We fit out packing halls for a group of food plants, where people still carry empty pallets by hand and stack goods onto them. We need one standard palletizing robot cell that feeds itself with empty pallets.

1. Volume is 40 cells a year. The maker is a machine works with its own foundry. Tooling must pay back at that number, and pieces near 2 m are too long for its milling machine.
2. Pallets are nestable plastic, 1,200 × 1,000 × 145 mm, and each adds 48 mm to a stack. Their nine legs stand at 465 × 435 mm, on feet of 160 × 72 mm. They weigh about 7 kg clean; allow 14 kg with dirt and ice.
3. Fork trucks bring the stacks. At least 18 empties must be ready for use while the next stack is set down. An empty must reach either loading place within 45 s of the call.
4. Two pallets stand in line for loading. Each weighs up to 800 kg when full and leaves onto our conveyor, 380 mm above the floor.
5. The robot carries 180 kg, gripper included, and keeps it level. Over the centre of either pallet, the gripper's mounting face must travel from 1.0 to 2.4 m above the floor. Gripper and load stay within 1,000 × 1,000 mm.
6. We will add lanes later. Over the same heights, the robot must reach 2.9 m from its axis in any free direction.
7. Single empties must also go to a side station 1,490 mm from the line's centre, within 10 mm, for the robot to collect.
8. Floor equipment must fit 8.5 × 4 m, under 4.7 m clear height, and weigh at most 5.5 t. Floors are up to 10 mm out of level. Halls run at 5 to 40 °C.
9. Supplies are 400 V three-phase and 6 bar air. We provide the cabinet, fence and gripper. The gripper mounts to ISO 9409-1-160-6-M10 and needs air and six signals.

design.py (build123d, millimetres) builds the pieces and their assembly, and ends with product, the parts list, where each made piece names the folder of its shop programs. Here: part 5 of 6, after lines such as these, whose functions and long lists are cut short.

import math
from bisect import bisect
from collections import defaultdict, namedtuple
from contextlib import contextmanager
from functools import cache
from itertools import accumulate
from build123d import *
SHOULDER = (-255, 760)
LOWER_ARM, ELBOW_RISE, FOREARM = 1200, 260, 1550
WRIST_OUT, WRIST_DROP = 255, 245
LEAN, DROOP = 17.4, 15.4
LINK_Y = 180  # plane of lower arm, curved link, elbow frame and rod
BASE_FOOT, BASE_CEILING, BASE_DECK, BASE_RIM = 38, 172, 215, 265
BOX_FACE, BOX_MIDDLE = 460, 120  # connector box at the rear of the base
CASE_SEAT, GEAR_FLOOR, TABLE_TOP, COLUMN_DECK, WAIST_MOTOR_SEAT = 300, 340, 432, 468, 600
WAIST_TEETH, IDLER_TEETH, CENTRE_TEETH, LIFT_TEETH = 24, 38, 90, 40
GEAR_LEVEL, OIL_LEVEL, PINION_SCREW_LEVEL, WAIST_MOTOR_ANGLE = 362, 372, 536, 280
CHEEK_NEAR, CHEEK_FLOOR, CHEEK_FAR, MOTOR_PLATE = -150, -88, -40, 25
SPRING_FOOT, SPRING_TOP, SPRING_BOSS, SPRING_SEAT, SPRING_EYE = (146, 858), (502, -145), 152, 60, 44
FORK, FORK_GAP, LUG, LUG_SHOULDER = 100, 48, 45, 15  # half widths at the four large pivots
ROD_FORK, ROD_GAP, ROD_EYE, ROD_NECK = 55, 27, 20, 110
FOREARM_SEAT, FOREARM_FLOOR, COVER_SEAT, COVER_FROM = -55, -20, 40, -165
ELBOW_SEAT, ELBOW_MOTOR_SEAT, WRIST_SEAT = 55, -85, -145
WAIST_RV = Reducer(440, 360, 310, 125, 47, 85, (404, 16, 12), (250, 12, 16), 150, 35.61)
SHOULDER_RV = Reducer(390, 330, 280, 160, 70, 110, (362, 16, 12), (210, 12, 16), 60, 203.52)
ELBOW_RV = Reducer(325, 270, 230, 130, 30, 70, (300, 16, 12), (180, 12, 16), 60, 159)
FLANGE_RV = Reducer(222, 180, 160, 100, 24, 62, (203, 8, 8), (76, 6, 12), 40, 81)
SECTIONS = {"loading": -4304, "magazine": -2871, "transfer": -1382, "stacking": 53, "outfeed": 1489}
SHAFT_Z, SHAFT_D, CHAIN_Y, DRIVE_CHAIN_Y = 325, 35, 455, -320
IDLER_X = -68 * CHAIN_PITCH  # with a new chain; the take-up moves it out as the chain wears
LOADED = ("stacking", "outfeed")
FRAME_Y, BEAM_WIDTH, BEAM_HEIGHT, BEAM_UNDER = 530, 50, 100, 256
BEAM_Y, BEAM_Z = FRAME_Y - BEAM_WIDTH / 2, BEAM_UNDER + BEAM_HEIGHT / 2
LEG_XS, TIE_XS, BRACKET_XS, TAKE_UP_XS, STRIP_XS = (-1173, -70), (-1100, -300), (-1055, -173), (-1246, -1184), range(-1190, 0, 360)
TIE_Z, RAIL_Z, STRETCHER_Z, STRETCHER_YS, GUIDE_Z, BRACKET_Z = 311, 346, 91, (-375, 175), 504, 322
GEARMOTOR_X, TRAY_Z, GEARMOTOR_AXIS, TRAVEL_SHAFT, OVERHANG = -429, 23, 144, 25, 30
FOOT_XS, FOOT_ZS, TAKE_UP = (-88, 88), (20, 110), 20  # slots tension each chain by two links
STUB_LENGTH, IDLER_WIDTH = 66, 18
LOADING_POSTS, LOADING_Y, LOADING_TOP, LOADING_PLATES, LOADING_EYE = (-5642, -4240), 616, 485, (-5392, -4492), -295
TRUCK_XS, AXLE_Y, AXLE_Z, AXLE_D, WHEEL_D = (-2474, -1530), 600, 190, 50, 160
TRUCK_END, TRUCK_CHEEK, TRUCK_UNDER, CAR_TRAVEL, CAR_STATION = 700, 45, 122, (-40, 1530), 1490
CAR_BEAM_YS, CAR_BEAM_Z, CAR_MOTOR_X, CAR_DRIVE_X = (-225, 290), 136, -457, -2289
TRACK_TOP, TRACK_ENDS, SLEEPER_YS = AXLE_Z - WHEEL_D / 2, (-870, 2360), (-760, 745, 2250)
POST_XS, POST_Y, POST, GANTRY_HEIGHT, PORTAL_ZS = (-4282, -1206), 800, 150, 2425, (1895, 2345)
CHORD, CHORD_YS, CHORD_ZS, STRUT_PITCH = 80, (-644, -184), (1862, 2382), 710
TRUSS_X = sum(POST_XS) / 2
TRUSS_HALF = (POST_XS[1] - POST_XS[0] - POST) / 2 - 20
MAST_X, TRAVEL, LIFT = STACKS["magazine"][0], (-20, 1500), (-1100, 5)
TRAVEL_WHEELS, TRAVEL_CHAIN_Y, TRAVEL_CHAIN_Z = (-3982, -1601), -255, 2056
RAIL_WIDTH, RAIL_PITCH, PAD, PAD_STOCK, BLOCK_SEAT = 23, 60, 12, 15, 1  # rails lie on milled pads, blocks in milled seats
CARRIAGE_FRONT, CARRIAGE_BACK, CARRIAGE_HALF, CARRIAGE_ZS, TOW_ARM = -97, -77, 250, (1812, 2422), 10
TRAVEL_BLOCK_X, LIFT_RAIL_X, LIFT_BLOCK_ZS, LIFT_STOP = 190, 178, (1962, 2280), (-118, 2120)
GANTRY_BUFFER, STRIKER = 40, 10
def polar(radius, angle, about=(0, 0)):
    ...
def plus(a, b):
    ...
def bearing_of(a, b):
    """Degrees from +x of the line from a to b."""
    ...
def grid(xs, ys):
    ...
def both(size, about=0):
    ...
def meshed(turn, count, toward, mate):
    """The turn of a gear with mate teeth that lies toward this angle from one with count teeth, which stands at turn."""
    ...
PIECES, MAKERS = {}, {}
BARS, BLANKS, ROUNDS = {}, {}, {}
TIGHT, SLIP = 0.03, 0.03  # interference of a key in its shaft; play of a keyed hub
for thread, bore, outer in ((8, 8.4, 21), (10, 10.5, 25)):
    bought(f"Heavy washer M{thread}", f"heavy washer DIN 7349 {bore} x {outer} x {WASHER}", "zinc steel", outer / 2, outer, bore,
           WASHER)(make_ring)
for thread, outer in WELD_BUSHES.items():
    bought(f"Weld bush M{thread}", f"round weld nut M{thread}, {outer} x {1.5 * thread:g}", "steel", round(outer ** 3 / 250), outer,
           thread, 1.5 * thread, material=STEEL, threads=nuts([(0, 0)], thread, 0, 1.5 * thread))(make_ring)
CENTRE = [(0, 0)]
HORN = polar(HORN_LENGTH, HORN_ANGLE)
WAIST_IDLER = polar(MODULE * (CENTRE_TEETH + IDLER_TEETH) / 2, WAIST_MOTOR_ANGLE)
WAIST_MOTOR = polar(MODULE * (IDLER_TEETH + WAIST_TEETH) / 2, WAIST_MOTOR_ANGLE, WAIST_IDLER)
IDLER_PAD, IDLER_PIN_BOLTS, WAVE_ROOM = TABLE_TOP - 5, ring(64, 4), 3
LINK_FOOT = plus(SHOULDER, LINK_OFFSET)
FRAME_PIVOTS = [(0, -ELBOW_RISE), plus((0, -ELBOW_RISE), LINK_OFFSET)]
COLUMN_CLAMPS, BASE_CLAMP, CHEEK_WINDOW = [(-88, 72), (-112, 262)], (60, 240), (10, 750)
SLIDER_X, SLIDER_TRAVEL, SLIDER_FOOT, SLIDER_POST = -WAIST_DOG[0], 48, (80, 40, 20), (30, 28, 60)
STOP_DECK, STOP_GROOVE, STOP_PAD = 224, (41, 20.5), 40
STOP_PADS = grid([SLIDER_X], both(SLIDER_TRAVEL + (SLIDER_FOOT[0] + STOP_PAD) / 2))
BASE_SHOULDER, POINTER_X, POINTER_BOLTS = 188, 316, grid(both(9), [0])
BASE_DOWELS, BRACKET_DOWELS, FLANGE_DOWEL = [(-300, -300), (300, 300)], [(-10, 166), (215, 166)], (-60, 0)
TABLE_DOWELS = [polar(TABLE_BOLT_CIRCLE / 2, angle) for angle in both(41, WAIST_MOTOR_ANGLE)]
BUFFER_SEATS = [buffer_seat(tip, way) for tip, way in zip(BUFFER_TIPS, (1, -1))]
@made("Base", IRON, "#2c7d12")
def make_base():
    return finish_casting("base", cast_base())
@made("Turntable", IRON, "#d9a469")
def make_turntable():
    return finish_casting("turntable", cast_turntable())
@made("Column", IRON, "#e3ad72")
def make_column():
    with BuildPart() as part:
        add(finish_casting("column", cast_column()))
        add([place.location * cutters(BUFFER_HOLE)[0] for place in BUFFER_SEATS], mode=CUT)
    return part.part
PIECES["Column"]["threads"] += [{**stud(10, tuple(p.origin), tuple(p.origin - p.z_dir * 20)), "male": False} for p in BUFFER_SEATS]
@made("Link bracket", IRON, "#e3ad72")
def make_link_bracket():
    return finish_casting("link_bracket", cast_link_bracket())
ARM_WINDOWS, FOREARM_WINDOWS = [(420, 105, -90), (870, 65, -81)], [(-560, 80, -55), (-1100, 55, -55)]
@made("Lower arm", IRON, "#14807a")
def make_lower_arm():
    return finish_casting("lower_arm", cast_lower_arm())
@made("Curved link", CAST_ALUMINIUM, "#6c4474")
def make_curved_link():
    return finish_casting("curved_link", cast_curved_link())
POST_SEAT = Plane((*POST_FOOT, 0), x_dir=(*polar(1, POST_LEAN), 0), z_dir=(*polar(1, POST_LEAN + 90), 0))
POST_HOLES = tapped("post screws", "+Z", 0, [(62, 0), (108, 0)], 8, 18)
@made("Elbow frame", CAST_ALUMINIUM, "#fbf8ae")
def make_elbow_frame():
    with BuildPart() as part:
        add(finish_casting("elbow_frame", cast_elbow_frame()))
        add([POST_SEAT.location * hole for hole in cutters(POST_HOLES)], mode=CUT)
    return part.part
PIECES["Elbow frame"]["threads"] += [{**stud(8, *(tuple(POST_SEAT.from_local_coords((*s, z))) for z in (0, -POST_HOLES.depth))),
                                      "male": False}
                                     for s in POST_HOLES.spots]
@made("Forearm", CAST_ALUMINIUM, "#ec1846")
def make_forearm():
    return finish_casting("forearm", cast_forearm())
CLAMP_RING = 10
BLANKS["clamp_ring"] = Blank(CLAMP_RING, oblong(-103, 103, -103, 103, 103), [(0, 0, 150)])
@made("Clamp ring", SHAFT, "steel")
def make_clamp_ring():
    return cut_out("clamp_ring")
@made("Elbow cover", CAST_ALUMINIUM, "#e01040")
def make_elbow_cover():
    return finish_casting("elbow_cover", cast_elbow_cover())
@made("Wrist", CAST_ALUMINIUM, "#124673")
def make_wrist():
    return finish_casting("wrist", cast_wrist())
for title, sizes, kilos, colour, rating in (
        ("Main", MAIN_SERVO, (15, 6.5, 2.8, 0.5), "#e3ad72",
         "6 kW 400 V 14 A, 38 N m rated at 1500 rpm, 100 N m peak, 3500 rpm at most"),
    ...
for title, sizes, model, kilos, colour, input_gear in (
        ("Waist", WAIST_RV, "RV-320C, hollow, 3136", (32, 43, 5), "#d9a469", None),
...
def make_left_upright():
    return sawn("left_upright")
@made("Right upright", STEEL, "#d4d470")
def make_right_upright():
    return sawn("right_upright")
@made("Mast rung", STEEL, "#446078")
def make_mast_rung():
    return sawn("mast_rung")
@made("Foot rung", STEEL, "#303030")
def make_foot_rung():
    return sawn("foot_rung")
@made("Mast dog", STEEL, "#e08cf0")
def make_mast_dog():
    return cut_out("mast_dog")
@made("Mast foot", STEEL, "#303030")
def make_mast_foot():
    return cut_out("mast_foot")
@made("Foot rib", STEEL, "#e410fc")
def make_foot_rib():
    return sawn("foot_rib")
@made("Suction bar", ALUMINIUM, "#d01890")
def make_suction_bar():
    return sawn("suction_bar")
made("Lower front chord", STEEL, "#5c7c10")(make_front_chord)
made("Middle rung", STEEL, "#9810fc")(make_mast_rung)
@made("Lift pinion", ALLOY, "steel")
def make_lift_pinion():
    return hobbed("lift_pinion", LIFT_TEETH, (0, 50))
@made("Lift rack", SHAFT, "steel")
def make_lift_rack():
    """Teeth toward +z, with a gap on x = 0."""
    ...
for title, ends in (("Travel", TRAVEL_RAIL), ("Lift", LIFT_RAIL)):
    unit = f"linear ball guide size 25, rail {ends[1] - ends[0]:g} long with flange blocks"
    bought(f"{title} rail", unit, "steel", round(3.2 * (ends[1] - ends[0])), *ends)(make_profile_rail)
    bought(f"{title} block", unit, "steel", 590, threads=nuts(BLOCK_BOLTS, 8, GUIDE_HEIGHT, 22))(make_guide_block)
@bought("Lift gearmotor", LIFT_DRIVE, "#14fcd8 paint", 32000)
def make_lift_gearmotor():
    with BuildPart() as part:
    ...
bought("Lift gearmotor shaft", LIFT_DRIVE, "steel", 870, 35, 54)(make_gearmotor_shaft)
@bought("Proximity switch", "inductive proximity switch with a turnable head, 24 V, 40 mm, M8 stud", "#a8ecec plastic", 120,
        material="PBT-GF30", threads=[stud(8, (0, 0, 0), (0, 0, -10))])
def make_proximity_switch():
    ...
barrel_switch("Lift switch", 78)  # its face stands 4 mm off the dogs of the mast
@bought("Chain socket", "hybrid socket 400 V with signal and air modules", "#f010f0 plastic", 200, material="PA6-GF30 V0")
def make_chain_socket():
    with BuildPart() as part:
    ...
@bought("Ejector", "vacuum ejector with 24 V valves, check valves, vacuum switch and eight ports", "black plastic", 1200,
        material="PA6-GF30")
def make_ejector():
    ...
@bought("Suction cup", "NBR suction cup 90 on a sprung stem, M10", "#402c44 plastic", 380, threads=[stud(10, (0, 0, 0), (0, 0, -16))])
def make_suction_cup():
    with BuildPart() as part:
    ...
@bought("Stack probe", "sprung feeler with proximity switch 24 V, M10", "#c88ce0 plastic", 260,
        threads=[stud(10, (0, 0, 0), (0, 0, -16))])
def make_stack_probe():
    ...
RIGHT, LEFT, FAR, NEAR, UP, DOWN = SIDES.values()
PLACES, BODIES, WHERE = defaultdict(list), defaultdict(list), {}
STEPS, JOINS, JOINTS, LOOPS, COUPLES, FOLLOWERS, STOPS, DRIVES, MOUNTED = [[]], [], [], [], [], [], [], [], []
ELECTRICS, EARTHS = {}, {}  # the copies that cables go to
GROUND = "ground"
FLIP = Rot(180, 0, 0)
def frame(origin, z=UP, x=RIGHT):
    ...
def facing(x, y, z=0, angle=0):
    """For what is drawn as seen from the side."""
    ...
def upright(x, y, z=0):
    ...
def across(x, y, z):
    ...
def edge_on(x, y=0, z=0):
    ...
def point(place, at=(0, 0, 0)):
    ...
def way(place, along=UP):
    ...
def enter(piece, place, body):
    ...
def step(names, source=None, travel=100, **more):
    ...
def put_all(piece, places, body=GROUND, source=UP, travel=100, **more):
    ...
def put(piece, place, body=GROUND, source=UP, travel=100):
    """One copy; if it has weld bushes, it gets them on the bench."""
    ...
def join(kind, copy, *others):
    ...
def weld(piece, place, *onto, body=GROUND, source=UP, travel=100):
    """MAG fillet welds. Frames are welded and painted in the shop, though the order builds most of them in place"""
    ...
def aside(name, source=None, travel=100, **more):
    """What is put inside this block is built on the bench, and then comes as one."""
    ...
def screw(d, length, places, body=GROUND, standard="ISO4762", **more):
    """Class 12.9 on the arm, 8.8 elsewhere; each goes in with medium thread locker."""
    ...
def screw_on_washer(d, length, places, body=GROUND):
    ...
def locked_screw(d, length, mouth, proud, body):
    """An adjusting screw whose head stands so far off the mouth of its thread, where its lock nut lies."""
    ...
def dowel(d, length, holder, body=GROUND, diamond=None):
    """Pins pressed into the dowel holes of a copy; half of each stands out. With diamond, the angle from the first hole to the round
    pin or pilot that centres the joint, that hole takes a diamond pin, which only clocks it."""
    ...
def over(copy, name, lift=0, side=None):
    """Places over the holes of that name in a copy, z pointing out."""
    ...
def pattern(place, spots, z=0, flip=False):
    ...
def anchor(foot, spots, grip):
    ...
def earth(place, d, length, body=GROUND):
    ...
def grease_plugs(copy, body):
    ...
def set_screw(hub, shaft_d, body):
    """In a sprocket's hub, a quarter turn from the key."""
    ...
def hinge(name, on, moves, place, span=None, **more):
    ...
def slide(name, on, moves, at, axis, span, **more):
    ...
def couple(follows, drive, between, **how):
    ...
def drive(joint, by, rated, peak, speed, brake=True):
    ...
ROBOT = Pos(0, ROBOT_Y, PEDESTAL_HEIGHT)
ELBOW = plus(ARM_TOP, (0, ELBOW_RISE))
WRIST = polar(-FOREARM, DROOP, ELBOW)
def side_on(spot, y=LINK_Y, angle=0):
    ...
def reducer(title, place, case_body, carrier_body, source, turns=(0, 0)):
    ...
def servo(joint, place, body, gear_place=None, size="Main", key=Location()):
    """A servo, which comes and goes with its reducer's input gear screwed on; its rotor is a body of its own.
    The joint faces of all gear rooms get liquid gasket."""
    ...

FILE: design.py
def pivot_bearings(lug, place, lug_body, fork_body):
    """Two tapered roller bearings back to back, each with its seal from its own side, and the spacer between their cones."""
    rings = []
    for side in (place * FLIP, place):
        at = side * Pos(0, 0, LUG_SHOULDER)
        if rings:
            put("Bearing spacer", side * Pos(0, 0, -LUG_SHOULDER), fork_body, way(side))
        outer, inner = step([enter("Pivot bearing outer", at, lug_body), enter("Pivot bearing inner", at, fork_body)], way(side))
        join("press", outer, lug)
        join("press", put("Lip seal 80", side * Pos(0, 0, LUG - 9), lug_body, way(side)), lug)
        rings.append(inner)
    return rings


def pin_up(fork, place, body, rings, cap, pin="Pivot pin"):
    """The cap goes in first and backs the rings while the pin is pressed through them."""
    put(cap, place * FLIP, body, way(place), 70)
    copy = join("press", put(pin, place, body, way(place, DOWN), 220), fork, *rings)
    if pin == "Pivot pin":
        screw(8, 20, over(copy, "head screws"), body)
    d, length, half = (16, 60, FORK) if pin == "Pivot pin" else (10, 45, ROD_FORK)
    screw(d, length, [place * Pos(0, 0, half + PIN_HEAD)], body)


def spring_pin(holder, body):
    join("press", put("Spring pin", over(holder, "spring boss")[0], body, NEAR), holder)


def housed_bearing(housing, place, body, pin_body):
    """A 3206 about place, pressed in and held by its circlip; gives its inner ring."""
    outer, inner = step([enter("Rod bearing outer", place * Pos(0, 0, -ROD_RING), body),
                         enter("Rod bearing inner", place * Pos(0, 0, -ROD_RING), pin_body)], way(place))
    join("press", outer, housing)
    join("snap", put("Circlip", place * Pos(0, 0, ROD_RING), body, way(place)), housing)
    return inner


def end_washer(place, length, body):
    washer = put("End washer", place, body, way(place))
    screw(10, length, [place * Pos(0, 0, 6)], body)
    return washer


def fit_waist_stop(base):
    floor = ROBOT * Pos(0, 0, STOP_DECK - STOP_GROOVE[1])
    pads = put_all("Stop pad", pattern(floor, STOP_PADS))
    join("glue", base, *pads)
    with aside("stop slider", UP):
        slider = put("Stop slider", floor * edge_on(SLIDER_X - SLIDER_FOOT[1] / 2), "stop slider", None)
        put("Ball plunger", over(slider, "plunger")[0], "stop slider", DOWN, 20)
    put("Stop keeper", ROBOT * Pos(SLIDER_X, 0, STOP_DECK))
    screw(8, 30, over(base, "keeper screws", KEEPER))
    put("Zero pointer", ROBOT * frame((POINTER_X, 0, BASE_SHOULDER), UP, NEAR))
    screw(5, 12, over(base, "pointer screws", 3))
    slide("waist stop", GROUND, "stop slider", point(floor, (SLIDER_X, 0, 10)), FAR, both(SLIDER_TRAVEL))
    STOPS.extend({"joint": "waist stop", "at": at, "between": [slider, pad]} for at, pad in zip(both(SLIDER_TRAVEL), pads))
    return slider


def fit_idler_gear(column, turn):
    pin = put("Idler pin", over(column, "idler pad")[0], "waist", DOWN)
    screw(8, 30, over(pin, "screws"), "waist")
    middle = ROBOT * Pos(*WAIST_IDLER, GEAR_LEVEL + ROD_EYE) * Rot(0, 0, turn)
    with aside("idler gear", DOWN):
        wheel = put("Idler gear", middle * Pos(0, 0, -ROD_EYE), "idler gear", None)
        join("press", housed_bearing(wheel, middle, "idler gear", "waist"), pin)
    end_washer(middle * FLIP * Pos(0, 0, ROD_RING), 25, "waist")
    hinge("idler gear", "waist", "idler gear", middle)
    return wheel


def build_waist(pedestal):
    deck, key = ROBOT * Pos(0, 0, BASE_DECK), 90  # with its key there, the pinion's set screw faces the port
    idler_turn = meshed(key, WAIST_TEETH, WAIST_MOTOR_ANGLE - 180, IDLER_TEETH)
    mesh = Rot(0, 0, meshed(idler_turn, IDLER_TEETH, WAIST_MOTOR_ANGLE - 180, CENTRE_TEETH))
    dowel(16, 50, pedestal)
    with aside("base", UP, 100):
        base = put("Base", ROBOT, source=None)
        tube = join("press", put("Cable tube", deck * Pos(0, 0, -12)), base)
        for end in (WHERE[tube] * FLIP, WHERE[tube] * Pos(0, 0, TUBE_LENGTH)):
            join("press", put("Tube bush", end, source=way(end), travel=220), tube)
        case, carrier = reducer("Waist", deck, "waist", GROUND, UP)
        screw(16, 65, over(base, "carrier screws"))
        put("Drain pipe", over(base, "oil drain")[0], source=DOWN, travel=200)
        put("Waist switch", over(base, "limit switch")[0], source=DOWN, travel=220)
        put("Base clamp", over(base, "clamp screws")[0] * Rot(0, 0, 20), source=DOWN, travel=200)
        put("Earth bar", over(base, "earth pad")[0], source=DOWN, travel=200)
        screw(5, 20, over(base, "earth screws", 10))
    screw(20, 60, over(pedestal, "base bolts", BASE_FOOT - 2))
    slider = fit_waist_stop(base)
    with aside("turntable", UP, 250):
        table = put("Turntable", ROBOT, "waist", None)
        dog = join("press", put("Waist dog", over(table, "dog seat")[0], "waist", DOWN), table)
        put("Sight glass", over(table, "sight glass")[0], "waist", FAR, 20)
        foot = ROBOT * Pos(*WAIST_MOTOR, GEAR_FLOOR - 15)
        put("Wave spring", foot * Pos(0, 0, -WAVE_ROOM), "waist", travel=120)
    screw(12, 60, over(table, "case screws"), "waist")
    sleeve = put("Waist reducer input", deck * mesh, "centre gear", travel=260)
    large = put("Centre gear", ROBOT * Pos(0, 0, GEAR_LEVEL) * mesh, "centre gear", travel=130)
    screw(8, 45, over(large, "screws"), "centre gear")
    at = ROBOT * Pos(*WAIST_MOTOR)
    with aside("waist pinion", UP, 130):  # its bearing is pressed on by the inner ring, and then slides into the turntable
        small = put("Waist pinion", at * Pos(0, 0, GEAR_LEVEL) * Rot(0, 0, key), "waist rotor", None)
        _, inner = step([enter("Pinion bearing outer", foot, "waist"), enter("Pinion bearing inner", foot, "waist rotor")], DOWN, 20)
        join("press", small, inner)
    dowel(12, 30, table, "waist", diamond=bearing_of(*TABLE_DOWELS))
    with aside("column", UP, 200):
        column = put("Column", ROBOT, "waist", None)
        dowel(12, 30, column, "waist", diamond=bearing_of(*BRACKET_DOWELS))
        join("press", put("Lip seal 120", ROBOT * Pos(0, 0, TABLE_TOP + 8), "waist", DOWN), column)
        between = fit_idler_gear(column, idler_turn)
        join("glue", put("Cheek grommet", side_on(CHEEK_WINDOW, -64) * FLIP, "waist", FAR), column)
        put_all("Arm clamp", [place * Rot(0, 0, turn) for place, turn in zip(over(column, "clamp screws"), (125, 90))], "waist")
        with aside("link bracket", UP, 100):
            bracket = put("Link bracket", side_on((0, 0)), "waist", None)
            rings = pivot_bearings(bracket, side_on(LINK_FOOT), "waist", "curved link")
            put("Trunk clamp", over(bracket, "clamp screws")[0] * Rot(0, 0, 90), "waist", NEAR)
            spring_pin(bracket, "waist")
        screw(16, 65, over(column, "bracket screws"), "waist")
    screw(16, 60, over(table, "column screws", COLUMN_DECK - 2 - TABLE_TOP), "waist")
    motor, _ = servo("waist", at * Pos(0, 0, WAIST_MOTOR_SEAT), "waist", key=Rot(0, 0, key))
    screw(8, 10, over(small, "set screw", -0.5 - SLIP / 2), "waist rotor", "ISO4026")
    grease_plugs(column, "waist")
    put("Breather", over(column, "breather")[0], "waist", travel=20)
    for place in BUFFER_SEATS:
        put("Shoulder buffer", ROBOT * place.location, "waist", tuple(place.z_dir), 20)
    hinge("waist", GROUND, "waist", deck * Pos(0, 0, 60), [-180, 180])
    hinge("centre gear", "waist", "centre gear", deck * Pos(0, 0, WAIST_RV.length - 2))
    FOLLOWERS.append({"joint": "waist stop", "between": [slider, dog], "pushed": True})
    couple("centre gear", "waist", [sleeve, case], ratio=-WAIST_RV.ratio, unit=True)
    couple("idler gear", "centre gear", [between, large], ratio=-CENTRE_TEETH / IDLER_TEETH)
    couple("waist rotor", "idler gear", [small, between], ratio=-IDLER_TEETH / WAIST_TEETH)
    drive("waist", motor, 3130, 7800, 120)
    return column, rings


def trim_windows(link, windows, body):
    join("glue", link, *put_all("Window trim", [WHERE[link] * Pos(spot) for spot in windows], body, FAR, 40))


def build_arm(column, foot_rings):
    at = ROBOT * frame((SHOULDER[0], CHEEK_FAR, SHOULDER[1]), FAR, DOWN)
    with aside("lower arm", FAR, 400):
        arm = put("Lower arm", side_on(SHOULDER, angle=90 - LEAN), "lower arm", None)
        trim_windows(arm, ARM_WINDOWS, "lower arm")
        case, carrier = reducer("Shoulder", at, "lower arm", "waist", NEAR, (LEAN, 0))
        screw(12, 60, over(arm, "case screws", SHOULDER_RV.back - SHOULDER_RV.front), "lower arm")
    screw(16, 70, over(column, "carrier screws"), "waist")
    cover = put("Motor plate", side_on(SHOULDER, CHEEK_NEAR), "waist", NEAR)
    screw(10, 30, over(cover, "screws"), "waist")
    motor, gear = servo("shoulder", side_on(SHOULDER, CHEEK_NEAR - MOTOR_PLATE, -90), "waist", at)
    grease_plugs(cover, "waist")
    grease_plugs(arm, "lower arm")
    hinge("shoulder", "waist", "lower arm", side_on(SHOULDER, 40), [LEAN - 46, LEAN + 95])
    couple("shoulder rotor", "shoulder", [gear, case], ratio=-SHOULDER_RV.ratio, unit=True)
    drive("shoulder", motor, 6500, 17000, 100)

    with aside("elbow frame", UP, 250):
        elbow = put("Elbow frame", side_on(ELBOW), "elbow frame", None)
        pivots = [side_on(plus(ELBOW, spot)) for spot in FRAME_PIVOTS]
        rings = [pivot_bearings(elbow, place, "elbow frame", body) for place, body in zip(pivots, ("lower arm", "curved link"))]
    pin_up(arm, WHERE[arm] * Pos(LOWER_ARM, 0), "lower arm", rings[0], "Pivot cap")
    link = put("Curved link", side_on(LINK_FOOT, angle=90 - LEAN), "curved link", RIGHT, 300)
    spring_pin(link, "curved link")
    pin_up(link, WHERE[link], "curved link", foot_rings, "Link cap")
    pin_up(link, WHERE[link] * Pos(LOWER_ARM, 0), "curved link", rings[1], "Link cap")
    hinge("frame pivot", "lower arm", "elbow frame", pivots[0])
    hinge("link pivot", "waist", "curved link", side_on(LINK_FOOT))
    LOOPS.append({"between": ["elbow frame", "curved link"], "at": point(pivots[1]), "axis": NEAR})

    y = LINK_Y - SPRING_BOSS - 1 - SPRING_EYE / 2
    dx, dz = polar(1, bearing_of(SPRING_FOOT, SPRING_HEAD))
    at = ROBOT * frame((SPRING_FOOT[0], y, SPRING_FOOT[1]), (dx, 0, dz), (dz, 0, -dx))
    step([enter("Gas spring rod", at, "spring rod"), enter("Bellows", at, "spring rod"),
          enter("Gas spring barrel", at, "spring barrel")],
         path=[[0, -SPRING_EYE - 2, 0], [400, 0, 0]])
    for pin, body in (("Spring pin-1", "waist"), ("Spring pin-2", "curved link")):
        screw(10, 25, over(put("Spring cap", over(pin, "screw")[0], body, RIGHT, 300), "screw"), body)
    hinge("spring foot", "waist", "spring rod", side_on(SPRING_FOOT, y))
    slide("spring stroke", "spring rod", "spring barrel", point(at, (0, 0, 350)), way(at), (-187, 3))
    LOOPS.append({"between": ["spring barrel", "curved link"], "at": point(side_on(SPRING_HEAD, y)), "axis": NEAR})

    at = side_on(ELBOW, -FOREARM_SEAT) * FLIP
    case, carrier = reducer("Elbow", at, "elbow frame", "forearm", NEAR, (0, -DROOP))
    screw(12, 65, over(elbow, "case screws", ELBOW_RV.back - ELBOW_RV.front), "elbow frame")
    motor, gear = servo("elbow", side_on(ELBOW, LINK_Y - ELBOW_MOTOR_SEAT) * FLIP, "elbow frame", at)
    grease_plugs(elbow, "elbow frame")
    with aside("forearm", NEAR, 100):
        forearm = put("Forearm", side_on(ELBOW, 0, DROOP), "forearm", None)
        wrist_rings = pivot_bearings(forearm, side_on(WRIST, 0), "forearm", "wrist")
        put_all("Small clamp", over(forearm, "clamp screws"), "forearm", FAR)
        trim_windows(forearm, FOREARM_WINDOWS, "forearm")
    put("Clamp ring", over(forearm, "screw seat")[0], "forearm", NEAR)
    screw(16, 65, over(forearm, "carrier screws", CLAMP_RING), "forearm")
    cover = put("Elbow cover", WHERE[forearm], "forearm", NEAR)
    screw(8, 30, over(cover, "screw seats"), "forearm")
    # The forearm hangs fully down only while the lower arm leans forward. The controller keeps 25 degrees between the two links;
    hinge("elbow", "elbow frame", "forearm", side_on(ELBOW, 120), [-15 - DROOP, 110 - DROOP], after={"shoulder": LEAN + 45})
    couple("elbow rotor", "elbow", [gear, carrier], ratio=-ELBOW_RV.ratio, unit=True)
    drive("elbow", motor, 4900, 12000, 110)
    post = put("Harness post", WHERE[elbow] * POST_SEAT.location * Pos(0, -17), "elbow frame", way(WHERE[elbow] * POST_SEAT.location))
    screw(8, 20, pattern(WHERE[post] * Pos(0, 17), POST_HOLES.spots, 5), "elbow frame")
    put("Small clamp", over(post, "clamp")[0], "elbow frame", FAR)
    put("Elbow clamp", over(elbow, "clamp screws")[0] * Rot(0, 0, 90), "elbow frame", FAR)
    put_all("Arm clamp", over(arm, "clamp screws"), "lower arm", FAR)
    return elbow, wrist_rings


def build_wrist(elbow, rings):
    top = ROBOT * Pos(WRIST[0] - WRIST_OUT, 0, WRIST[1])
    at = top * Pos(0, 0, WRIST_SEAT - FLANGE_RV.back)
    ends = [side_on(plus(WRIST, HORN), angle=DROOP), side_on(plus(ELBOW, HORN), angle=DROOP + 180)]
    with aside("wrist", LEFT, 200):
        wrist = put("Wrist", side_on(WRIST, 0), "wrist", None)
        horn_pin = join("press", put("Horn pin", ends[0] * FLIP, "wrist", NEAR, 140), wrist)
        case, carrier = reducer("Flange", at, "wrist", "flange", DOWN)
        screw(8, 55, over(wrist, "case screws", FLANGE_RV.back - FLANGE_RV.front), "wrist")
        motor, gear = servo("flange", top * Rot(0, 0, -90), "wrist", at * Rot(0, 0, -90), "Wrist")
        grease_plugs(wrist, "wrist")
        with aside("tool flange", DOWN):
            flange = put("Tool flange", top * Pos(0, 0, -WRIST_DROP), "flange", None)
            dowel(10, 20, flange, "flange", diamond=bearing_of(FLANGE_DOWEL, *CENTRE))
        join("press", put("Sealing cap", WHERE[flange] * Pos(0, 0, 22), "flange", DOWN), flange)
        screw(12, 35, over(flange, "carrier screws"), "flange")
        put("Small clamp", over(wrist, "clamp screws")[0], "wrist", FAR)
        put("Tool outlet", over(wrist, "outlet pad")[0], "wrist", FAR)
        screw(5, 20, over(wrist, "outlet screws", 10), "wrist")
    pin_up(wrist, WHERE[wrist], "wrist", rings, "Wrist cap")
    hinge("wrist pivot", "forearm", "wrist", WHERE[wrist])
    hinge("flange", "wrist", "flange", at * Pos(0, 0, 50), [-2700, 2700])
    couple("flange rotor", "flange", [gear, carrier], ratio=FLANGE_RV.ratio, unit=True)
    drive("flange", motor, 570, 1600, 280)

    # With its other end raised, the rod is pressed onto the horn pin by its bearing's inner ring, against an anvil on the pin's head.
    # It then swings down into the elbow frame's fork.
    with aside("levelling rod", FAR, 60, turn={"at": point(ends[0]), "axis": NEAR, "angle": 6}):
        tube = put("Levelling rod", ends[0], "rod", None)
        plugs = [weld("Rod plug", end * edge_on(ROD_NECK), tube, body="rod", source=way(end, LEFT)) for end in ends]
        eyes = [weld("Rod eye", end * Pos(0, 0, -ROD_EYE), onto, body="rod", source=way(end, LEFT)) for end, onto in zip(ends, plugs)]
        rings = [housed_bearing(eye, end, "rod", body) for eye, end, body in zip(eyes, ends, ("wrist", "elbow frame"))]
    pin_up(elbow, ends[1] * FLIP, "elbow frame", rings[1:], "Rod cap", "Rod pin")
    join("press", horn_pin, rings[0])
    ELECTRICS["arm"] = end_washer(ends[0] * FLIP * Pos(0, 0, ROD_RING), 25, "wrist")
    hinge("rod pivot", "elbow frame", "rod", ends[1])
    LOOPS.append({"between": ["rod", "wrist"], "at": point(ends[0]), "axis": NEAR})


def build_connector_box():
    at = ROBOT * edge_on(BOX_FACE, 0, BOX_MIDDLE)
    with aside("box lid", RIGHT, 60):
        lid = put("Box lid", at, source=None)
        for standoff in put_all("Standoff", [place * FLIP for place in over(lid, "standoffs")], source=RIGHT):
            join("press", standoff, lid)
        for piece, (spot, _) in LID_SOCKETS.items():
            put(piece, at * Pos(*spot, LID), source=RIGHT)
        screw(4, 10, over(lid, "socket screws", SOCKET_FLANGE))
        for piece, mouth in zip(TOOL_INLETS, over(lid, "tool inlets")):
            put(piece, mouth, source=RIGHT)
        board = put("Encoder board", at * Pos(BOARD_AT, 0, LID - STANDOFF) * Rot(0, 180, 0), source=LEFT)
        screw(3, 8, pattern(WHERE[board], BOARD_BOLTS, BOARD[2]))
    screw(6, 12, over("Base-1", "lid screws", LID))


# ---------------------------------------------------------------- conveyors and transfer car
OUTWARD = {-1: (NEAR, "-Y"), 1: (FAR, "+Y")}
CHAINS = defaultdict(list)


def build_legs(x0):
    """Four telescopic legs with their ties, stretchers and motor tray; gives the plates that the beams lie on."""
    plates, ties, feet, uppers = defaultdict(list), [], [], []
    for x in LEG_XS:
        lowers = []
        for side in (-1, 1):
            feet.append(put("Foot plate", Pos(x0 + x, side * BEAM_Y)))
            lowers.append(weld("Lower leg", Pos(x0 + x, side * BEAM_Y) * Rot(0, 0, 90 + 90 * side) * upright(0, 0), feet[-1]))
            for end in (-1, 1):
                weld("Foot gusset", frame((x0 + x + 25 * end, side * (BEAM_Y + 15) + 2 * end, 10), (0, -end, 0), (end, 0, 0)), feet[-1],
                     lowers[-1])
        ties.append(weld("Cross tie", across(x0 + x, 0, STRETCHER_Z), *lowers, travel=130))
        for side, lower in zip((-1, 1), lowers):
            uppers.append(put("Upper leg", WHERE[lower] * Pos(0, -LEG_PLAY / 2), travel=140))
            screw_on_washer(10, 20, over(uppers[-1], "height screws", 4))
            plates[side].append(weld("Leg plate", Pos(x0 + x, side * BEAM_Y, BEAM_UNDER - 12), uppers[-1]))
    stretchers = [weld("Stretcher", Pos(x0, y, STRETCHER_Z), *ties) for y in STRETCHER_YS]
    tray = weld("Motor tray", frame((x0 + GEARMOTOR_X, STRETCHER_YS[0] + 25, TRAY_Z + TRAY_WALL + 5), FAR), *stretchers, travel=110)
    for foot in feet:
        anchor(foot, FOOT_ANCHORS, 10)
    return plates, stretchers, tray


def build_frame(name, under, body, beam):
    """The welded frame; gives the beam, side and jack lug of each chain, the sensor tie and the two outer rails."""
    x0 = SECTIONS[name]
    beams = {side: weld(beam, Pos(x0, side * BEAM_Y, BEAM_Z), *under[side], body=body) for side in (-1, 1)}
    ties = [weld(piece, across(x0 + x, 0, z), *beams.values(), body=body)
            for piece, x, z in zip(("Tail tie" if name in LOADED else "Cross tie", "Sensor tie"), TIE_XS, (TIE_Z, SENSOR_TIE_Z))]
    rails = [weld("Chain rail", Pos(x0, side * CHAIN_Y, RAIL_Z), beams[side], *ties, body=body) for side in (-1, 1)]
    for side, x in grid(beams, BRACKET_XS) * (name == "loading"):
        weld("Bracket pad", Pos(x0 + x, side * (FRAME_Y + GUIDE_PAD / 2), BRACKET_Z), beams[side], source=OUTWARD[side][0])
    weld("Bearing arm", facing(x0, BEARING_ARM_Y), ties[1], body=body)
    strands = [(copy, side) for side, copy in beams.items()]
    if name in LOADED:
        strands.append((weld("Idler beam", Pos(x0, CHAIN_Y - BEAM_Y, BEAM_Z), ties[0]), -1))
    lugs = [weld("Jack lug", WHERE[copy] * Pos(0, side * (BEAM_WIDTH + BARS["jack_lug"].w) / 2, JACK_Z - BEAM_Z), copy, body=body,
                 source=OUTWARD[side][0]) for copy, side in strands]
    return [(*strand, lug) for strand, lug in zip(strands, lugs)], ties[1], rails


def idler(name, place, body, source):
    """An idler sprocket on its stub axle; place is the axle's foot."""
    wheel = place * Pos(0, 0, STUB_LENGTH + IDLER_WIDTH / 2)
    with aside(name, source, 120):
        axle = put("Stub axle", place, body, None)
        inner, sprocket = step([enter("Idler inner ring", place * Pos(0, 0, STUB_LENGTH), body), enter("Idler sprocket", wheel, name)],
                               way(place))
        join("press", inner, axle)
    hinge(name, body, name, facing(*point(wheel)))
    return sprocket


def chain(piece, a, b, y, body):
    return step([enter(piece, facing(a[0], y, a[1], bearing_of(a, b)), body)], in_place="threaded")[0]


def bearing_unit(size, place, body, shaft_body, bore):
    _, insert = step([enter(f"{size} bearing housing", place, body), enter(f"{size} bearing insert", place, shaft_body)], way(place), 70)
    screw(BEARING_SCREWS[bore], 20 if bore == SHAFT_D else 25, pattern(place, BEARING_BOLTS[bore], 12), body)
    return insert


def fit_shaft(name, body, wheels):
    """The shaft is threaded through its sprockets and the third bearing; keys beyond that bearing go in afterwards."""
    x0, turning = SECTIONS[name], f"{name} shaft"
    inserts = [bearing_unit("Shaft", frame((x0, BEARING_ARM_Y, SHAFT_Z), FAR), body, turning, SHAFT_D)]
    sprockets = [put(w.piece, frame((x0, w.y, SHAFT_Z), (0, w.side, 0), UP), turning) for w in wheels]
    with aside(turning, NEAR, 1200):
        shaft = put("Drive shaft", across(x0, 0, SHAFT_Z), turning, None)
        keys = [put(w.key, across(x0, w.middle, SHAFT_Z), turning) for w in wheels if w.y < BEARING_ARM_Y]
    for w, sprocket in zip(wheels, sprockets):
        if w.y > BEARING_ARM_Y:
            keys += step([enter(w.key, across(x0, w.middle, SHAFT_Z), turning)], UP, 50, aside={sprocket: [0, 40 * w.side, 0]})
        set_screw(sprocket, SHAFT_D, turning)
    inserts += [bearing_unit("Shaft", frame((x0, side * FRAME_Y, SHAFT_Z), OUTWARD[side][0]) * Rot(0, 0, -side * BEARING_SLOPE), body,
                             turning,
                             SHAFT_D) for side in (-1, 1)]
    for kind, pieces in (("press", keys), ("clamp", inserts)):
        for piece in pieces:
            join(kind, piece, shaft)
    hinge(name, body, turning, frame((x0, -FRAME_Y - 15, SHAFT_Z), FAR))
    return sprockets


def fit_gearmotor(name, body, size, motor_shaft, seat_copy, driven):
    x0 = SECTIONS[name]
    at, rotor = frame((x0 + motor_shaft[0], GEARMOTOR_Y, motor_shaft[1]), FAR, LEFT), f"{name} motor"
    with aside(rotor, path=[[0, 0, 2], [-90, 0, 0], [0, 0, 400]]):
        motor = step([enter(f"{size} gearmotor", at, body), enter(f"{size} gearmotor shaft", at, rotor)])
        small = put("Drive sprocket", at * Pos(0, 0, -OVERHANG), rotor, NEAR)
        set_screw(small, SHAFT_D - SLIP, rotor)
    floor = BLANKS[PIECES[seat_copy.rpartition("-")[0]]["folder"]].thickness
    bars = put_all("Nut bar", [Pos(x0 + motor_shaft[0], GEARMOTOR_Y + z, motor_shaft[1] - GEARMOTOR_AXIS - floor - 6) for z in FOOT_ZS],
                   body, LEFT, 350)
    screw(10, 30, [place for bar in bars for place in over(bar, "motor screws", floor + 14)], body)
    hinge(rotor, body, rotor, at * Pos(0, 0, 30))
    couple(rotor, name, [small, driven],
           belt=chain("Car drive chain" if body == "car" else "Drive chain", plus(motor_shaft, (x0, 0)), (x0, SHAFT_Z), DRIVE_CHAIN_Y,
                      body))
    torque = 250 if size == "Heavy" else 170
    drive(name, motor, torque, 2 * torque, 234, brake=False)
    return motor[0]

def fit_conveyor(name, strands, tie, rails, seat_copy, body, motor_shaft, guides):
    x0 = SECTIONS[name]
    driven, *sprockets = fit_shaft(name, body, SHAFT_WHEELS[:len(strands) + 1])
    motor = fit_gearmotor(name, body, "Heavy" if name in LOADED else "Light", motor_shaft, seat_copy, driven)
    if name in LOADED:  # screwed on, as the gearmotor is lifted out past it
        rails.append(put("Middle rail", Pos(x0, 0, RAIL_Z)))
        screw(6, 30, over(rails[-1], "screws", -1), body, "ISO10642")
    for (beam, side, lug), rail, sprocket, which in zip(strands, rails, sprockets, ("near", "far", "middle")):
        put("Wear strip", WHERE[rail] * Pos(0, 0, 10), body)
        put_all("Shoulder screw", over(rail, "strip screws"), body, travel=22)
        (out, face), y, title = OUTWARD[side], point(WHERE[beam])[1] + side * BEAM_WIDTH / 2, f"{name} {which} idler"
        put("Take-up plate", facing(x0, y + TAKE_UP_PLATE * (side > 0)), body, out, 20)
        screw_on_washer(8, 25, over(beam, "take-up screws", TAKE_UP_PLATE, face), body)
        locked_screw(8, JACK_SCREW, over(lug, "jack screw")[0], TAKE_UP_TAIL + JACK_SCREW - BARS["jack_lug"].end, body)
        wheel = idler(title, frame((x0 + IDLER_X, y, SHAFT_Z), OUTWARD[-side][0]), body, UP)
        screw(12, 30, [frame((x0 + IDLER_X, y + side * TAKE_UP_PLATE, SHAFT_Z), out)], body)
        CHAINS[name].append(chain("Carrying chain", (x0 + IDLER_X, SHAFT_Z), (x0, SHAFT_Z), point(WHERE[sprocket])[1], body))
        couple(title, name, [wheel, sprocket], belt=CHAINS[name][-1])

    for (beam, side, _), guide in zip(strands, guides):
        out, face = OUTWARD[side]
        put_all("Guide bracket", [facing(x0 + x, side * (FRAME_Y + 3) + 3) for x in BRACKET_XS], body, out, 10)
        screw(6, 12, over(beam, "bracket screws", 6, face), body)
        if guide == "Side guide":
            put(guide, Pos(x0, side * (FRAME_Y - 10), GUIDE_Z) * Rot(90 + 90 * side, 0, 0), body)
        else:
            with aside(guide.lower(), UP):
                flare = put(guide, facing(x0, side * (FRAME_Y - GUIDE_PAD - 3) + 3), body, None)
                for x in BRACKET_XS:
                    weld("Guide pad", Pos(x0 + x, side * (FRAME_Y - GUIDE_PAD / 2), GUIDE_Z), flare, body=body, source=out)
        screw(6, 20, [frame((x0 + x, side * (FRAME_Y + 6), GUIDE_Z), out) for x in BRACKET_SPOTS], body)
    box = put("Socket box", edge_on(x0 + TIE_XS[1] + 25, SOCKET_BOX_Y, SENSOR_TIE_Z), body, RIGHT, 20)
    screw(6, 16, over(tie, "box screws", 6), body)
    sensor = put("Pallet sensor", Pos(x0 + TIE_XS[1], SENSOR_Y, TIE_Z + 25), body)
    screw(6, 16, over(tie, "sensor screws", 6), body)
    ELECTRICS[name] = box, motor, sensor


def build_conveyor(name, guard, guides):
    x0 = SECTIONS[name]
    plates, stretchers, tray = build_legs(x0)
    EARTHS[name.title()] = earth(over(stretchers[1], "guard screws")[-1], 6, 10)
    fit_conveyor(name, *build_frame(name, plates, GROUND, "Side beam"), tray, GROUND, MOTOR_SHAFT, guides)
    step([enter(guard, facing(x0, STRETCHER_YS[0] - 25), GROUND)], path=[[0, -4, 0], [-400, 0, 0], [0, 0, 400]])
    screw(6, 10, over(stretchers[0], "guard screws", 2))


def build_loading_guides():
    middle = sum(LOADING_POSTS) / 2
    for side in (-1, 1):
        y, turn, posts = side * LOADING_Y, Rot(0, 0, 90 + 90 * side), []
        for x in LOADING_POSTS:
            foot = put("Loading foot", Pos(x, y))
            weld("Loading socket", Pos(x, y) * turn * upright(0, POST_PLAY / 2), foot)
            anchor(foot, LOADING_ANCHORS, 10)
            posts.append(put("Loading post", Pos(x, y) * turn * upright(0, 0), travel=130))
            screw_on_washer(10, 25, over(posts[-1], "screw", 8))
        beam = weld("Loading beam", Pos(middle, y, LOADING_TOP - 40) * turn, *posts)
        for x in LOADING_PLATES:
            at = Pos(x, y, LOADING_TOP) * turn
            ribs = [weld("Loading rib", at * frame((dx + 3, LOADING_REACH - 5, 0), LEFT, NEAR), beam) for dx in (-62, 0, 62)]
            weld("Loading plate", at * facing(0, LOADING_REACH), *ribs)
        clamp = put("Rod clamp", WHERE[beam] * Pos(LOADING_EYE, -40 - BARS["rod_clamp"].w / 2, ROD_CLAMP_Z), source=OUTWARD[side][0])
        screw(5, 30, over(clamp, "screws"))
        rod = point(over(clamp, "rod")[0])
        put("Reflector" if side > 0 else "Photo eye", Pos(*rod) * Rot(0, 0, bearing_of(rod, (middle, 0)) - 90), travel=180)
        screw(6, 10, over(clamp, "set screw", -0.5), standard="ISO4026")


def build_station(name, y, end):
    foot = put("Foot plate", Pos(CAR_SWITCH_X, y))
    weld("Switch socket", upright(CAR_SWITCH_X, y), foot)
    anchor(foot, FOOT_ANCHORS, 10)
    post = put("Switch post", upright(CAR_SWITCH_X, y - LEG_PLAY / 2))
    screw_on_washer(10, 20, over(post, "height screw", 4))
    rail = weld("Switch rail", frame((CAR_SWITCH_X + 25, y, CAR_DOG_Z), LEFT, (0, end, 0)), post, source=RIGHT, travel=20)
    ELECTRICS[name] = put_all("Car switch", over(rail, "switches"), source=LEFT, travel=40)


def build_track():
    buffers = []
    for x in TRUCK_XS:
        pads = []
        for y in SLEEPER_YS:
            sleeper = put("Sleeper", Pos(x, y))
            pads.append(weld("Rail pad", Pos(x, y, 20), sleeper))
            anchor(sleeper, SLEEPER_ANCHORS, 20)
        rail = put("Track rail", Pos(x, 0, 40))
        screw(10, 25, [place for pad in pads for place in over(pad, "rail screws", 10)])
        for end, travel in zip((-1, 1), CAR_TRAVEL):
            y = travel + end * (TRUCK_END + 12 + GANTRY_BUFFER)
            stop = weld("Car stop", frame((x - 10 * end, y, TRACK_TOP), (end, 0, 0), (0, end, 0)), rail)
            buffers.append(put("Gantry buffer", over(stop, "buffer")[0], source=(0, -end, 0), travel=20))
    tray = put("Chain tray", Pos(CAR_X, CAR_BEND[1] + 360))
    anchor(tray, TRAY_ANCHORS, 10)
    build_station("car home", 0, -1)
    build_station("car out", CAR_STATION, 1)
    put("Car energy chain", frame(CAR_BEND, LEFT, NEAR))
    screw(6, 12, over(tray, "chain screws", 6))
    ELECTRICS["track"] = put("Car clamp", over(tray, "clamp")[0] * Rot(0, 0, 90))
    return buffers[2:]


def build_car():
    stops, x0 = build_track(), SECTIONS["transfer"]
    with aside("car", UP, 300):
        def cheek(x, source):
            return put("Truck cheek", edge_on(x - CHEEK_PLATE / 2), "car", source)

        inner = [cheek(TRUCK_XS[0] + TRUCK_CHEEK, None)]
        beams = [put("Car beam", Pos(CAR_X, y, CAR_BEAM_Z), "car", RIGHT) for y in CAR_BEAM_YS]
        inner.append(cheek(TRUCK_XS[1] - TRUCK_CHEEK, RIGHT))
        for beam, y in zip(beams, CAR_BEAM_YS):
            join("weld", beam, *inner)
            for turn, onto in zip((0, 180), inner):
                weld("Car gusset", Pos(CAR_X, y, CAR_BEAM_Z + 20) * Rot(0, 0, turn) * facing(CHEEK_OUT - GAUGE / 2, 4), onto, beam,
                     body="car")
        put("Car towing bracket", over(beams[1], "clamp")[0] * Rot(0, 0, -90), "car", DOWN)
        screw(6, 10, over(beams[1], "towing screws", 1.8), "car")
        towed = put("Car clamp", over(beams[1], "clamp")[0] * Rot(0, 0, 90), "car", DOWN)
        bond = earth(over(beams[1], "earth screw")[0], 6, 10, "car")
        seat_copy = weld("Car motor plate", Pos(x0 + CAR_MOTOR_X, CAR_BEAM_YS[0], CAR_BEAM_Z + 20), beams[0], body="car")
        deck = build_frame("transfer", {-1: inner, 1: inner}, "car", "Car side beam")
        axles = []
        for piece, y, count in (("Idle axle", -AXLE_Y, 2), ("Drive axle", AXLE_Y, 3)):
            body, at = piece.lower(), Pos(CAR_X, y, AXLE_Z)
            if count == 3:
                place, seat_at = frame((CAR_DRIVE_X, y, AXLE_Z), RIGHT, NEAR), over(beams[1], "torque arm")[0]
                put("Torque ring", seat_at, "car")
                motor = step([enter("Car gearmotor", place, "car"), enter("Car gearmotor shaft", place * Rot(0, 0, -90), body)], FAR,
                             400)
                put("Torque sleeve", seat_at, "car")
                put("Torque ring", seat_at * Pos(0, 0, TORQUE_RING + TORQUE_LUG), "car")
                end_washer(seat_at * Pos(0, 0, TORQUE_SLEEVE), 60, "car")
            with aside(body, RIGHT, 1200):
                axle = put(piece, at, body, None)
                for key in put_all("Axle key", [at * Pos(x, 0) for x in AXLE_KEYS[:count]], body):
                    join("press", key, axle)
            wheels = [join("press", put("Car wheel", frame((x, y, AXLE_Z), RIGHT, UP), body, out, 150), axle)
                      for x, out in zip(TRUCK_XS, (LEFT, RIGHT))]
            hinge(body, "car", body, frame((TRUCK_XS[1] + CHEEK_OUT + 20, y, AXLE_Z), LEFT, UP))
            couple(body, "car", [wheels[1], "Track rail-2"], friction=True)
            axles.append((axle, body, y))
        join("clamp", motor[1], axle)
        for x, end in zip(TRUCK_XS, (-1, 1)):
            outer = cheek(x + end * TRUCK_CHEEK, (end, 0, 0))
            if end < 0:
                weld("Car dog", across(x - CHEEK_OUT - BARS["car_dog"].w / 2, 0, CAR_DOG_Z), outer, body="car", source=LEFT)
            plates = []
            for side in (-1, 1):
                at = frame((x, side * TRUCK_END, 0), (0, side, 0), (-side, 0, 0))
                plates.append(put("Truck end", at, "car", (0, side, 0)))
                screw(8, 25, pattern(at, grid(both(TRUCK_CHEEK), END_BOLT_ZS), 12), "car")
            for axle, body, y in axles:
                place = frame((x + end * CHEEK_OUT, y, AXLE_Z), (end, 0, 0), (0, y, 0))
                join("clamp", bearing_unit("Axle", place, "car", body, AXLE_D), axle)
            for (onto, side), y in grid(((outer, end), (inner[end > 0], -end)), both(ROLLER_Y)):
                at = Pos(x + side * ROLLER_XS[end > 0], y, ROLLER_SEAT)
                weld("Roller block", at * Pos(0, 0, 10), onto, body="car", source=DOWN)
                put("Side roller", at * FLIP, "car", DOWN)
                step([enter("Roller nut", at * Pos(0, 0, 20), "car")], path=[[0, 0, 22], [40 * side, 0, 0]])
    fit_conveyor("transfer", *deck, seat_copy, "car", CAR_MOTOR_SHAFT, ("Near car guide", "Far car guide"))
    slide("car", GROUND, "car", (TRUCK_XS[1], 0, TRACK_TOP), FAR, CAR_TRAVEL, lifts_off=True)
    STOPS.extend({"joint": "car", "at": at, "between": [plate_copy, stop]} for at, plate_copy, stop in zip(CAR_TRAVEL, plates, stops))
    drive("car", motor, 1200, 2400, 400)
    ELECTRICS["car"] = towed, motor[0], bond


# ---------------------------------------------------------------- gantry
def build_truss():
    portals = []
    for x, hand, anchors, top in zip(POST_XS, ("Left", "Right"), (LEFT_ANCHORS, RIGHT_ANCHORS), (UP, DOWN)):
        posts = []
        for y in both(POST_Y):
            foot = put(f"{hand} foot", Pos(x, y))
            posts.append(weld(f"{hand} post", upright(x, y), foot))
            weld(f"{hand} gusset", facing(x + math.copysign(POST / 2, x - TRUSS_X), y + 6, 20), foot, posts[-1])
            weld("Post cap", Pos(x, y, GANTRY_HEIGHT - 3), posts[-1])
            anchor(foot, anchors, 20)
        portals.append([weld("Portal beam", frame((x, 0, z), top, FAR), *posts, source=RIGHT, travel=160) for z in PORTAL_ZS])
    EARTHS["Gantry"] = earth(over("Left foot-2", "earth screw")[0], 8, 10)
    with aside("truss", UP, 700):
        ends = [put("Truss end", edge_on(TRUSS_X - TRUSS_HALF - 20), source=None)]
        chords = {spot: weld(piece, Pos(0, *spot), ends[0], source=RIGHT)
                  for piece, spot in zip(("Lower front chord", "Front chord", "Lower rail chord", "Upper rail chord"),
                                         grid(CHORD_YS, CHORD_ZS))}
        weld("Truss end", edge_on(TRUSS_X + TRUSS_HALF), *chords.values(), source=RIGHT)
        front, rear = ([chords[y, z] for z in CHORD_ZS] for y in CHORD_YS)
        for k in range(-2, 3):
            weld("Strut", upright(TRUSS_X + k * STRUT_PITCH, CHORD_YS[0]), *front, source=NEAR)
            for level in (0, 1) * (abs(k) < 2):
                tie = weld("Truss tie", across(TRUSS_X + k * STRUT_PITCH, 0, CHORD_ZS[level]), front[level], rear[level],
                           source=(DOWN, UP)[level])
                if level:
                    step([enter("Sensor clamp", over(tie, "clamp")[0] * Rot(0, 0, 90), GROUND)], path=[[0, 0, -60], [0, 400, 0]])
        shelf = weld("Motor shelf", Pos(TRAVEL_WHEELS[0], 0, CHORD_ZS[0] + CHORD / 2), front[0], rear[0], source=NEAR, travel=600)
        post = weld("Idler plate", facing(TRAVEL_WHEELS[1], TRAVEL_CHAIN_Y + STUB_LENGTH + IDLER_WIDTH / 2 + 24), *rear, source=FAR)
        stand = weld("Chain stand", edge_on(TOP_BEND[0] - 86), rear[1], source=NEAR)
        pads = [weld_pads("Travel pad", frame((sum(TRAVEL_RAIL) / 2, CHORD_FACE, z), FAR, LEFT), chord) for z, chord in zip(CHORD_ZS, rear)]
        stops = [weld("Travel stop", frame((x - 25 * inward, 0, CHORD_ZS[0]), (inward, 0, 0), FAR), rear[0], source=FAR)
                 for x, inward in zip(TRAVEL_STOPS, (1, -1))]
    for beams in portals:
        screw(12, 35, [place for beam in beams for place in over(beam, "truss screws", 20)])
    return rear[1], pads, stops, shelf, post, stand

def weld_pads(piece, place, onto, body=GROUND):
    """place lies on the frame under the middle of the rail; the ledge is on its -y side."""
    (_, lengths, width, *_), bar = PADS[PIECES[piece]["folder"]], BARS[PIECES[piece]["folder"]]
    return [weld(piece, place * Pos((2 * k + 1 - lengths) * bar.end, (width - bar.w) / 2, bar.h / 2), onto, body=body, source=way(place))
            for k in range(lengths)]


def linear_guide(title, pads, place, offsets, rail_body, source):
    """A rail with its two blocks, which belong to the carriage and are pushed along for the screws under them."""
    _, *blocks = step([enter(f"{title} rail", place, rail_body), *(enter(f"{title} block", place * Pos(x, 0),
                                                                         "carriage") for x in offsets)],
                      source)
    mouths = defaultdict(list)
    for mouth in (mouth for pad in pads for mouth in over(pad, "screws", 13)):
        mouths[any(math.dist(point(mouth), point(WHERE[copy])) < RAIL_PITCH for copy in blocks)].append(mouth)
    screw(6, 20, mouths[False], rail_body)
    screw(6, 20, mouths[True], rail_body, aside=dict.fromkeys(blocks, [2 * RAIL_PITCH * v for v in way(place, RIGHT)]))


def build_carriage():
    with aside("carriage", FAR, 600):
        carriage = put("Carriage plate", facing(MAST_X, CARRIAGE_BACK), "carriage", None)
        arm = weld("Tow arm", WHERE[carriage], carriage, body="carriage", source=LEFT)
        weld("Cable post", upright(MAST_X - 50, CARRIAGE_Y), carriage, body="carriage")
        strikers = [weld("Striker", frame((MAST_X + end * CARRIAGE_HALF, CARRIAGE_Y, CHORD_ZS[0]), (end, 0, 0), FAR), carriage,
                         body="carriage",
                         source=(end, 0, 0)) for end in (-1, 1)]
        stop = weld("Lift stop", across(MAST_X + LIFT_STOP[0], CARRIAGE_BACK, LIFT_STOP[1]), carriage, body="carriage", source=FAR)
        with aside("chain anchor", NEAR):
            grip = put("Chain anchor", across(MAST_X + ANCHOR_X, 0, ANCHOR_Z), "carriage", None)
            lugs = [weld("Chain lug", Pos(MAST_X + ANCHOR_X, TRAVEL_CHAIN_Y, UPPER_RUN) * Rot(0, 0, turn) * edge_on(CHAIN_LUG_X), grip,
                         body="carriage") for turn in (0, 180)]
        screw(8, 35, over(carriage, "anchor screws"), "carriage")
        put("Top towing bracket", WHERE[arm] * Pos(*TOW_BRACKET, TOW_ARM), "carriage", NEAR)
        screw(6, 20, over(arm, "towing screws"), "carriage")
        put_all("Gantry clamp", [place * Rot(0, 0, turn) for place, turn in zip(over(arm, "clamps"), (0, 90))], "carriage", FAR)
        put("Branch clamp", over(carriage, "clamp")[0], "carriage", NEAR)
        put("Mast clamp", over(arm, "mast clamp")[0] * Rot(0, 0, 90), "carriage", FAR)
        put("Tow clamp", over(arm, "tow clamp")[0], "carriage", NEAR)
    screw(8, 30, over(carriage, "travel block screws"), "carriage")
    return carriage, arm, stop, strikers, lugs


def build_travel(chord, pads, stops, shelf, post, stand):
    for pad, z in zip(pads, CHORD_ZS):
        linear_guide("Travel", pad, frame((0, CHORD_FACE + PAD, z), FAR), both(TRAVEL_BLOCK_X, MAST_X), GROUND, FAR)
    buffers = [put("Gantry buffer", mouth, source=way(mouth), travel=20) for stop in stops for mouth in over(stop, "buffer")]
    switches = put_all("Proximity switch", over(chord, "switches"), source=DOWN)
    box = put("Socket box", facing(GANTRY_BOX_X, CHORD_YS[1] - CHORD / 2, CHORD_ZS[1]), source=NEAR)
    screw(6, 16, over(chord, "box screws", 6))
    at = facing(TRAVEL_WHEELS[0], TRAVEL_MOTOR_Y, TRAVEL_CHAIN_Z)
    with aside("travel motor", NEAR, 500):
        motor = step([enter("Travel gearmotor", at, GROUND), enter("Travel gearmotor shaft", at, "travel motor")])
        small = put("Motor sprocket", at * Pos(0, 0, -OVERHANG), "travel motor", FAR)
        set_screw(small, TRAVEL_SHAFT - SLIP, "travel motor")
    screw(10, 25, over(shelf, "motor screws", 14))
    with aside("idler flange", NEAR):
        flange = put("Idler flange", WHERE[post] * Pos(0, TRAVEL_CHAIN_Z, 12), source=None)
        wheel = idler("travel idler", WHERE[flange] * Pos(0, 0, 12), GROUND, NEAR)
        screw(12, 30, over(flange, "axle screw", -1), standard="ISO10642")
    screw(8, 25, over(post, "flange screws", 12))
    for x in TROUGH_XS:
        put("Glide trough", Pos(x, CHORD_YS[1], CHORD_ZS[1] + CHORD / 2), source=FAR)
    screw(5, 12, over(chord, "trough screws", TROUGH_WALL - 1), standard="ISO10642")
    step([enter("Top energy chain", frame(TOP_BEND, FAR), GROUND)], path=[[0, 0, 10], [0, 120, 0]])
    put("Chain socket", Pos(TOP_BEND[0] - 80, TOP_BEND[1], STAND_TOP + 6))
    screw(6, 20, over(stand, "chain screws", 10))

    carriage, arm, stop, strikers, lugs = build_carriage()
    yokes = [put("Chain yoke", WHERE[lug] * Pos(0, 0, YOKE_X - CHAIN_LUG_X), "carriage") for lug in lugs]
    for mouth in (mouth for lug in lugs for mouth in over(lug, "tension screws")):
        locked_screw(6, 70, mouth, YOKE_X - CHAIN_LUG_X, "carriage")
    loop = chain("Travel chain", *((x, TRAVEL_CHAIN_Z) for x in TRAVEL_WHEELS), TRAVEL_CHAIN_Y, GROUND)
    slide("travel", GROUND, "carriage", (MAST_X, CARRIAGE_FRONT - 20, CHORD_ZS[1]), RIGHT, TRAVEL)
    STOPS.extend({"joint": "travel", "at": at, "between": list(pair)} for at, pair in zip(TRAVEL, zip(strikers, buffers)))
    hinge("travel motor", GROUND, "travel motor", at * Pos(0, 0, 30))
    couple("travel motor", "travel", [small, yokes[1]], belt=loop)
    couple("travel idler", "travel motor", [wheel, small], belt=loop)
    drive("travel", motor, 1100, 2200, 600)
    ELECTRICS["travel"] = box, motor[0], switches
    return carriage, arm, stop
